I visited a contract screening laboratory this week. They need a single-use 96-well deep well plate with square wells, for mixing, storing and freezing samples. With other laboratories that run the same equipment, the forecast is 1,000,000 plates a year. It is a cheap consumable that goes in the bin after one run.

What it must do:
- Hold 2.2 mL in every well with at least 2 mm of air under a foil, and freeze at that fill. A pipette tip must recover nearly all the liquid.
- Fit ANSI/SLAS 1 (127.76 × 85.48 mm footprint) and ANSI/SLAS 4 (9 mm pitch). Any flange height in ANSI/SLAS 3 will do. From 1 mm above the flange upward, lids and clamps allow 124.5 × 82.3 mm.
- Stand 44.0 to 44.5 mm high, which their robots and racks are set for, and weigh no more than 125 g empty.
- Take their heat sealer, which presses with 1,470 N while the plate is carried at its outer edge.
- Take their cap mats: a 118 × 79 × 1 mm sheet with 4 mm plugs for 8.25 mm square mouths.
- Stack securely, with or without mats. Without mats, a plate set down 1 mm aside must find its seat.
- Stand a robot's grip of 25 N across the long sides.
- Spin at 4,000 g, full or with some wells empty. Some buckets have a flat pad, 111 × 75 mm and 3.5 mm high. Others carry the plate at its outer edge only.
- Survive a −80 °C freezer, and 121 °C in an autoclave when empty. It meets water, buffers, ethanol, DMSO and bleach.
- Show the user which way round it lies.

We have the usual labware maker's shop: thermoforming, injection presses, a clean room, a tool room, welding, printing and packing. Outside suppliers cover resins, films, rubber parts, machining and irradiation.

# The design

**Finding 2.2 mL inside a fixed box**

The pitch, the mouth and the overall height are all given, so volume has to come from depth, draft and the shape of the bottom. Water grows by about 9% as it freezes, so 2.2 mL becomes 2.40 mL. That is the real target to the brim.

I set the height at 44.4 mm and the well depth at 40 mm. The mouth is 8.25 mm, which leaves 0.75 mm of wall between neighbours at the top. With 0.5° of draft a side, the wells narrow downward and the shared walls thicken to about 1.4 mm at the bottom, where the liquid pressure is highest. One degree would release more easily from the mould, but it cuts a well to about 2.25 mL. The lost volume becomes plastic: 0.19 mL × 96 × 0.9 g/mL is about 16 g, which would take the plate past 125 g. So 0.5° it is, on polished cores.

For the bottom, a flat floor holds the most but leaves liquid in its corners. A pyramid 5.5 mm deep drains well but stops at about 2.29 mL, too little for freezing. I use part of a ball of 5.5 mm radius. At the level of the ball's centre the rounded corners of the well lie about 5.3 mm from the axis, so the ball reaches into them and leaves no ledge. The well then holds 2.44 mL. A 2.2 mL fill leaves 0.24 mL, or 3.5 mm of air.

**Material**

Polystyrene softens below 121 °C, and polycarbonate is attacked by DMSO. Polypropylene stands the heat and all the listed liquids, and it is cheap. I choose a medical grade, uncoloured.

**Carrying 12.7 kN**

The plate comes to 113 g and the liquid to 211 g. At 4,000 g that is 0.324 kg × 4,000 × 9.81 = 12.7 kN. It has to reach either the pad or the outer edge.

On the pad, the obvious course is to let the cups stand on it. With a flat 2.2 mm across under each, 96 of them give 365 mm² and 35 MPa, above the roughly 30 MPa at which polypropylene yields. Instead I run the well walls on past the cups as webs, all ending in one plane 3 mm above the bench. They are 0.8 mm thick at that plane, and about 1.2 mm under the border. They give about 1,600 mm², so the stress is 8 MPa. The cups, with 1 mm walls, end 0.3 mm higher and hang free. The pad is 3.5 mm high, so it lifts the foot clear and the webs take everything.

On the outer edge, the load goes from the well block through ribs to the skirt, and from the skirt into the flange. The flange must also be hollow for 2 mm, to sit over the plate below. The short standard flange is 2.41 mm high, which would leave 0.41 mm to carry the skirt: 12,700 / (413 × 0.41) = 75 MPa in shear. The medium one, 6.10 mm, leaves 4.1 mm and 7.5 MPa. The tall one would add plastic where the average shear is already low. The foot is 1.8 mm wide, or 1.5 mm after its lead-in, and bears 12,700 / 624 = 20 MPa on average.

A full well beside an empty one bends the wall between them. Near the bottom the pressure is about 1.4 MPa on a wall 7.6 mm wide and 1.4 mm thick. As a strip fixed at both edges it sees 0.5 × 1.4 × (7.6 / 1.4)², about 20 MPa. That is well above the 8 MPa in the webs.

**Skirt and ribs**

The deck is 123.6 × 81.4 mm. The skirt widens downward with its draft to 124.26 × 82.06 mm at the flange, inside the allowed body. A deck drawn at the full 124.5 mm would overrun it. One only 0.2 mm larger than mine would fit as drawn, but with 0.06 mm to spare, where 0.2% of scatter in shrinkage can take 0.25 mm. Skirt and deck are 1.2 mm thick.

Eleven ribs on each long side line up with the walls between columns, and three at each end line up with walls between rows. They run nearly the full height. The side ribs thin from 1.8 mm under the deck to 1.1 mm at the web plane. They also back the skirt against a gripper. Its weakest place is between the last rib and the corner, a span of about 15.5 mm: a 10 mm strip there, fixed at both ends, sees (25 × 15.5 / 8) / (10 × 1.2² / 6) = 20 MPa.

**Sealing and stacking on the same top**

If the mouths were level with the deck, the platen would press on both, and the sealing pressure would roughly halve. I raise the grid of walls and its border by 0.5 mm. The lands then have about 1,630 mm² and see 1,470 / 1,630 = 0.9 MPa. The mouths get no lead-in: 0.5 mm a side would use up the whole 0.75 mm land. Mat plugs must therefore be lined up with more care.

The hollow of the flange slips over the deck below with 0.2 to 0.3 mm of play a side. A 0.3 mm lead-in and the deck's 0.8 mm round edge gather a plate set down 1 mm aside. The end ribs finish in toes that stop the plate after 2 mm. That also settles the height of the webs: 2 mm of engagement, 0.5 mm of raised land and 0.5 mm of clearance make 3 mm. The toes stand 119 mm apart, so the 118 mm mat fits between them. On a mat the upper plate rests on its webs and still reaches 1.5 mm down over the deck.

The well array is centred, so a plate turned end for end drops into a nest just as well. I cut the corner at H1 at 45° with 6.5 mm legs, down to a shelf 10 mm below the deck. The skirt corner under the shelf has a 1 mm radius. Left sharp, it would leave only about 1.1 mm of flange there, against the 1.27 mm the standard asks for.

**One shot, pulled straight**

A well block welded into a separate frame would need a second mould and a joint that carries the spin load. A single injection moulding avoids both. At an estimated 35 s a shot, a million plates take 9,700 hours, more than one cavity can run in a year, so I plan on two.

The mould parts at the flange's standing edge. Outside faces, wells and the cut corner open upward. Ribs, webs and the hollow open downward. There is no undercut. Six hot nozzles feed from below at crossings of the webs on a 36 mm grid, each amid 16 wells, so the melt surrounds the cores evenly and they are less likely to bend. Each gate sits in a dimple 4 mm across and 1.2 mm deep, where the sprue is milled back without standing proud of the web plane. A stripper pushes the plate off the cores. Thirteen shallow ejector seats lie in the ends of the deck, clear of the lands.

There are no bought parts and nothing to join. The order is: mould, strip, take out by robot, trim the sprues, cool on a flat surface, gauge, test every well for leaks with air, stack and bag.

**Check against the brief**

- Volume: met under foil, 2.44 mL to the brim and 3.5 mm of air. Frozen, the fill leaves only 0.04 mL, so freezing under foil is to be tested. Under a mat the plugs leave 2.17 mL, so the limit is 2.1 mL, or 1.9 mL if frozen.
- Recovery of liquid: to be tested.
- Footprint and pitch: met as drawn. The 0.25 mm tolerance on the footprint allows only 0.2% of scatter in shrinkage, so every batch is gauged.
- Flange: met as drawn, 6.10 mm high, about 1.7 mm wide and 1.5 mm at H1, measured to the skirt's face. At H1 about 0.2 mm is to spare.
- Body: met as drawn, 124.24 × 82.04 mm at 1 mm above the flange. With 0.2% of scatter in shrinkage the length can reach 124.24 × 1.002 = 124.49 mm. That leaves only 0.01 mm, so moulded plates are to be tested in the lids and clamps.
- Height: met as drawn, 44.4 mm, with 0.1 mm to the upper limit, so it is gauged too. Mass: met, 113 g.
- Sealer: met for strength, 0.9 MPa on the lands and 1,470 / 624 = 2.4 MPa under the foot. Even with all the load in the middle, the 13 walls across the plate bend at only 1,470 × 84 / 4 / (13 × 0.75 × 40² / 6) = 12 MPa, against 30 MPa at yield. The seal itself is to be tested.
- Mats: the mouths match at 8.25 mm. Plug grip is to be tested.
- Stacking: met without mats, 2 mm deep with at most 0.3 mm of play a side. With a mat, the lead-in and the round edge leave only 1.5 − 0.5 − 0.8 = 0.2 mm of upright faces overlapping, so its hold is to be tested. So is gathering from 1 mm aside.
- Grip: met where the jaws bear over ribs. A single rib under a 10 mm jaw sees 25 / (10 × 1.1) = 2.3 MPa. Near the corners to be tested: the 20 MPa there assumes fixed ends, and the corner gives a little.
- 4,000 g on the pad: met by calculation in the webs, at 8 MPa. A wall beside an empty well isn't shown to pass: its 20 MPa leaves out the peak at the wells' 0.3 mm corners, which must be worked out before a mould is cut. Long runs are to be tested for creep.
- 4,000 g on the outer edge: not fully met. If the ends carried nothing, the walls across the plate would see 12,700 × 84 / 8 / (13 × 1.1 × 40² / 6) = 35 MPa, past yield. The ends do help, but the long sides take more than their share and may keep a small set in the middle. The pad is the way to run at full speed. For buckets without one, the skirt and flange must be stiffened along the long sides and ribs added at the ends before a mould is cut, within the 12 g left up to 125 g. How much, and what the ends then carry, is still to be worked out, and the plate is then to be tested on an edge carrier. The model lacks this stiffening and the added end ribs.
- −80 °C and 121 °C: to be tested. Polypropylene is brittle in the freezer, so a dropped frozen plate may crack.
- Liquids: met by the material.
- Orientation: met by the cut corner, though it doesn't stop a plate from being put in backwards.
- Cost: not costed. Resin, press time and moulds are to be priced before release.

design.py (build123d, millimetres) builds the pieces and their assembly, and ends with product, the parts list, where each made piece names the folder of its shop programs. Its other words: bodies: what moves as one, the first standing still; order: each copy with the way it comes from, and how far; yearly: how many are made in a year; spec: the ratings, loads, sizes and flows of such a product.

FILE: design.py
"""96 square deep well plate, 2.2 mL, U bottom: one polypropylene moulding."""
from math import atan2, cos, degrees, radians, sin, tan

from build123d import *


HEIGHT = 44.4
RIM_H, RIM_DRAFT = 0.5, 10  # the lands stand proud of the deck, so that a sealer's platen bears on them alone
WALL = 1.2  # skirt and deck
DRAFT = 0.5
TIGHT_R = 0.3  # corners of wells and pockets

# Base: ANSI/SLAS 1 footprint, ANSI/SLAS 3 medium flange
BASE_L, BASE_W, BASE_R = 127.76, 85.48, 3.18
FLANGE_H, FLANGE_WALL, ROOT_R = 6.1, 1.8, 0.25  # high enough to carry the skirt onto the foot in a centrifuge
STACK_DEPTH = 2  # the hollow of the flange takes the deck of the plate below
LEAD_IN, LEAD_IN_H = 0.3, 0.5  # at the mouth of that hollow; with the deck's round edge it gathers a plate set down 1 aside
MAT_ROOM = 119  # between the toes of the end ribs, which are the stacking stop, for a cap mat on the plate below

# Deck and skirt
DECK_L, DECK_W = 123.6, 81.4  # the skirt's draft adds 0.66 by the flange, and shrinkage may scatter by 0.2%
DECK_R, EDGE_R = 1.6, 0.8
KEY_LEG, KEY_DEPTH = 6.5, 10  # orientation corner at H1, down to a three-cornered shelf
KEY_R = 1

# Wells: ANSI/SLAS 4, centred, so that A1 lies 14.38 and 11.24 from the edges
COLUMNS, ROWS, PITCH = 12, 8, 9
MOUTH = 8.25
WELL_DEPTH = 40  # 2.44 mL to the brim: 2.2 mL has room to freeze under a foil
CUP_R, CUP_WALL = 5.5, 1  # U bottom: a ball that reaches into the corners
PAD_D, PAD_H = 2.2, 0.1  # flat pad under each cup
BORDER, BORDER_R = 1.5, 1  # outer wall of the well block

# The walls run on as webs past the cups, to one plane: on a flat adaptor they bear, and the cups hang free
WEB, WEB_Z, WEB_DRAFT = 0.8, 3, 1
WEB_CORNER_R = 0.6

# Ribs from the well block to the skirt, as thick as this at the deck
SIDE_RIB, END_RIB = 1.8, 2
END_RIBS, END_RIB_PITCH = 3, 3 * PITCH

# Gates on crossings of the webs, each amid 16 wells, in dimples so that no vestige stands proud
GATE_COLUMNS, GATE_ROWS, GATE_PITCH = 3, 2, 4 * PITCH
DIMPLE_D, DIMPLE_H = 4, 1.2

# Ejector seats in the ends of the deck, clear of the sealing lands
SEAT_X, SEAT_DEPTH = 57.5, 0.1
SEAT_D, RIB_SEAT_D = 3.2, 2.4
LEFT_SEATS_Y, RIGHT_SEATS_Y = (37, PITCH, -PITCH), (34, PITCH, -PITCH, -34)

DECK_Z = HEIGHT - RIM_H
FLOOR_Z = HEIGHT - WELL_DEPTH
CEILING_Z = DECK_Z - WALL
SHELF_Z = DECK_Z - KEY_DEPTH
GRID_L = (COLUMNS - 1) * PITCH + MOUTH
GRID_W = (ROWS - 1) * PITCH + MOUTH
BLOCK_L, BLOCK_W = GRID_L + 2 * BORDER, GRID_W + 2 * BORDER
KEY_CORNER = (-DECK_L / 2, -DECK_W / 2, HEIGHT / 2)
UPWARD = (Align.CENTER, Align.CENTER, Align.MIN)

FLANGE_EDGE = BASE_W / 2 - FLANGE_H * tan(radians(DRAFT))
LEAN = degrees(atan2(FLANGE_EDGE - DECK_W / 2, DECK_Z - EDGE_R - FLANGE_H))
STAND_Z = FLANGE_EDGE * cos(radians(LEAN)) + FLANGE_H * sin(radians(LEAN))
POSE = Location((0, HEIGHT / 2, STAND_Z), (90 + LEAN, 0, 0))


def tapered(length, width, z, to_z, angle, radius=0):
    """A rectangle at z, drawn to to_z, with rounded corners; a positive angle narrows it on the way."""
    with BuildPart() as prism:
        with BuildSketch(Plane.XY.offset(z)):
            Rectangle(length, width)
        extrude(amount=to_z - z)
        draft(faces().filter_by(Plane.XY, reverse=True), Plane((0, 0, z), z_dir=(0, 0, to_z - z)), angle)
        if radius:
            fillet(edges().filter_by(Plane.XY, reverse=True), radius)
    return prism.part


def level(part, z):
    """The flat face of a part at the height z."""
    return part.faces().filter_by(Plane.XY).sort_by(lambda face: abs(face.center().Z - z))[0]


def cup(radius):
    """A half ball about the centre of a well's bottom, continued upward by a cone that clears the corners."""
    with BuildPart() as body:
        with BuildSketch(Plane.XZ):
            with BuildLine():
                arc = CenterArc((0, FLOOR_Z + CUP_R), radius, -90, 90)
                Polyline(arc @ 1, (PITCH, HEIGHT), (0, HEIGHT), arc @ 0)
            make_face()
        revolve(axis=Axis.Z)
    return body.part


def well():
    """The room in one well."""
    with BuildPart() as room:
        add(tapered(MOUTH, MOUTH, HEIGHT, 0, DRAFT, TIGHT_R))
        add(cup(CUP_R), mode=Mode.INTERSECT)
    return room.part


def cup_pocket():
    """The room under one well, between its dome and the webs."""
    with BuildPart() as room:
        add(tapered(PITCH - WEB, PITCH - WEB, WEB_Z, HEIGHT / 2, WEB_DRAFT, WEB_CORNER_R))
        add(cup(CUP_R + CUP_WALL), mode=Mode.SUBTRACT)
        with BuildSketch(Plane.XY.offset(FLOOR_Z - CUP_WALL - PAD_H)):
            Circle(PAD_D / 2)
        extrude(amount=CUP_WALL, mode=Mode.SUBTRACT)
    return room.part


def key_notch(inset):
    """What the orientation corner takes off, with its wall and shelf moved in by inset."""
    side = 2 * (KEY_LEG * cos(radians(45)) + inset)
    return Location(KEY_CORNER[:2], 45) * tapered(side, 2 * side, DECK_Z, SHELF_Z - inset, DRAFT)


def make_plate():
    with BuildPart() as plate:
        # Skirt, orientation corner and flange
        add(tapered(DECK_L, DECK_W, DECK_Z, FLANGE_H, -DRAFT))
        fillet(edges().filter_by(Plane.XY, reverse=True).sort_by_distance(KEY_CORNER)[1:], DECK_R)
        fillet(edges().sort_by_distance(KEY_CORNER)[0], KEY_R)
        add(key_notch(0), mode=Mode.SUBTRACT)
        fillet(faces().sort_by(Axis.Z)[-1].edges(), EDGE_R)
        add(tapered(BASE_L, BASE_W, 0, FLANGE_H, DRAFT, BASE_R))
        fillet(level(plate, FLANGE_H).inner_wires()[0].edges(), ROOT_R)

        # Stacking hollow, and the skirt cored from below
        add(tapered(BASE_L - 2 * FLANGE_WALL, BASE_W - 2 * FLANGE_WALL, 0, STACK_DEPTH, DRAFT, BASE_R - FLANGE_WALL), mode=Mode.SUBTRACT)
        fillet(level(plate, STACK_DEPTH).edges(), ROOT_R)
        chamfer(level(plate, 0).inner_wires()[0].edges(), LEAD_IN, LEAD_IN_H, reference=level(plate, 0))
        add(tapered(DECK_L - 2 * WALL, DECK_W - 2 * WALL, CEILING_Z, 0, -DRAFT, DECK_R - WALL) - key_notch(WALL), mode=Mode.SUBTRACT)

        # Well block, its raised top, and the ribs that carry it
        add(tapered(BLOCK_L, BLOCK_W, DECK_Z, WEB_Z, DRAFT, BORDER_R))
        add(tapered(BLOCK_L, BLOCK_W, DECK_Z, HEIGHT, RIM_DRAFT, BORDER_R))
        with GridLocations(PITCH, (DECK_W + GRID_W) / 2, COLUMNS - 1, 2):
            add(tapered(SIDE_RIB, (DECK_W - GRID_W) / 2, CEILING_Z, WEB_Z, DRAFT))
        with GridLocations((DECK_L + GRID_L) / 2, END_RIB_PITCH, 2, END_RIBS):
            add(tapered((DECK_L - GRID_L) / 2, END_RIB, CEILING_Z, STACK_DEPTH, DRAFT))
        add(tapered(MAT_ROOM, BLOCK_W, 0, WEB_Z, DRAFT), mode=Mode.SUBTRACT)

        # Roots of the ribs and corners under the deck
        corners = [e for e in edges() if any(abs(v.Z - CEILING_Z) < 1e-4 for v in e.vertices())]
        fillet([e for e in corners if e.is_interior], TIGHT_R)

        # Ejector seats
        with BuildSketch(Plane.XY.offset(DECK_Z)):
            with Locations([(-SEAT_X, y) for y in LEFT_SEATS_Y] + [(SEAT_X, y) for y in RIGHT_SEATS_Y]):
                Circle(SEAT_D / 2)
            with GridLocations(2 * SEAT_X, END_RIB_PITCH, 2, END_RIBS):
                Circle(RIB_SEAT_D / 2)
        extrude(amount=-SEAT_DEPTH, mode=Mode.SUBTRACT)

        # Domes and webs, dimples for the gates, wells
        add([place * cup_pocket() for place in GridLocations(PITCH, PITCH, COLUMNS, ROWS)], mode=Mode.SUBTRACT)
        with Locations((0, 0, WEB_Z)), GridLocations(GATE_PITCH, GATE_PITCH, GATE_COLUMNS, GATE_ROWS):
            Cone(DIMPLE_D / 2, 0, DIMPLE_H, align=UPWARD, mode=Mode.SUBTRACT)
        with GridLocations(PITCH, PITCH, COLUMNS, ROWS):
            add(well(), mode=Mode.SUBTRACT)
    return plate.part


def posed(x, y, z):
    return [round(c, 2) for c in (POSE * Pos(x, y, z)).position]


if __name__ == "__main__":
    assembly = Compound(children=[
        POSE * make_plate(),  # Plate-1
    ])

GRAMS = 113
WEIGHT = round(GRAMS * 9.81 / 1000, 2)
SIDE = posed(0, DECK_W / 2, HEIGHT / 2)
END = posed(DECK_L / 2, 0, HEIGHT / 2)
A1 = posed((MOUTH - GRID_L) / 2, (GRID_W - MOUTH) / 2, HEIGHT)
LANDS = posed(0, 0, HEIGHT)
DOWN_THE_WELLS = [0, round(cos(radians(LEAN)), 3), round(sin(radians(LEAN)), 3)]

product = {
    "name": "96 square deep well plate, 2.2 mL",
    "yearly": 1000000,
    "pieces": {"Plate": {"folder": "plate", "material": "PP medical", "finish": "clear"}},  # natural PP, a little milky
    "bodies": {"plate": ["Plate-1"]},
    "order": [{"put": ["Plate-1"]}],
    "spec": {
        "size": [BASE_L, None, BASE_W],
        "grams": GRAMS,
        "mates": [["Plate-1", "SBS plate"], ["Plate-1", "SBS top"], ["Plate-1", "wells 96"]],
        "wetted": ["Plate-1"],
        "meets": ["water", "ethanol", "bleach", "autoclave"],
        "range_c": [-80, 121],
        "rcf": 4000,
        "loads": [{"on": "Plate-1", "newtons": 1470, "way": DOWN_THE_WELLS, "at": LANDS}],  # a heat sealer's platen, on all the lands of a plate that stands on its flange
        "acts": [
            {"act": "plate grip", "mate": "gripper", "grip": "Plate-1", "at": SIDE, "by": ["squeeze of the jaws on the ribbed skirt"],
             "curve": [[0, 0], [0.1, 15]], "source": "usual, 10 to 25 N; travel guessed"},
            {"act": "lift", "mate": "bench", "grip": "Plate-1", "at": SIDE, "by": ["weight"],
             "curve": [[0, 0], [0.5, WEIGHT], [50, WEIGHT]], "source": "worked"},
            {"act": "plate in nest", "mate": "SBS nest", "grip": "Plate-1", "at": SIDE, "by": ["weight"],
             "curve": [[0, WEIGHT], [4, WEIGHT]], "source": "worked"},
            {"act": "tip into well", "mate": "pipette tip", "hold": "Plate-1", "at": A1, "by": ["the tip runs free until it bottoms in the cup"],
             "curve": [[0, 0], [WELL_DEPTH, 0], [WELL_DEPTH + 0.2, 2]], "source": "travel worked; force at the bottom guessed"},
            # The plugs take up room: under a mat a well takes 2.1 mL, or 1.9 to be frozen; under foil the full 2.2, also frozen
            {"act": "press cap mat in", "mate": "cap mat", "hold": "Plate-1", "at": A1, "by": ["squeeze of the mat's plugs in the mouths", "back pressure"],
             "curve": [[0, 0], [1, 25], [3.5, 35], [4, 50]], "source": "usual, 20 to 50 N over 3 to 5 mm"},
            {"act": "seal peel", "mate": "sealing foil", "hold": "Plate-1", "at": A1, "by": ["adhesive"],
             "curve": [[0, 0], [5, 18], [PITCH, 10], [GRID_L, 10], [GRID_L + BORDER, 0]], "source": "usual, 5 to 20 N"},
            {"act": "stack on a plate", "mate": "SBS plate", "grip": "Plate-1", "at": END, "by": ["weight"],
             "curve": [[0, WEIGHT], [STACK_DEPTH, WEIGHT]], "source": "worked"},
        ],
    },
}
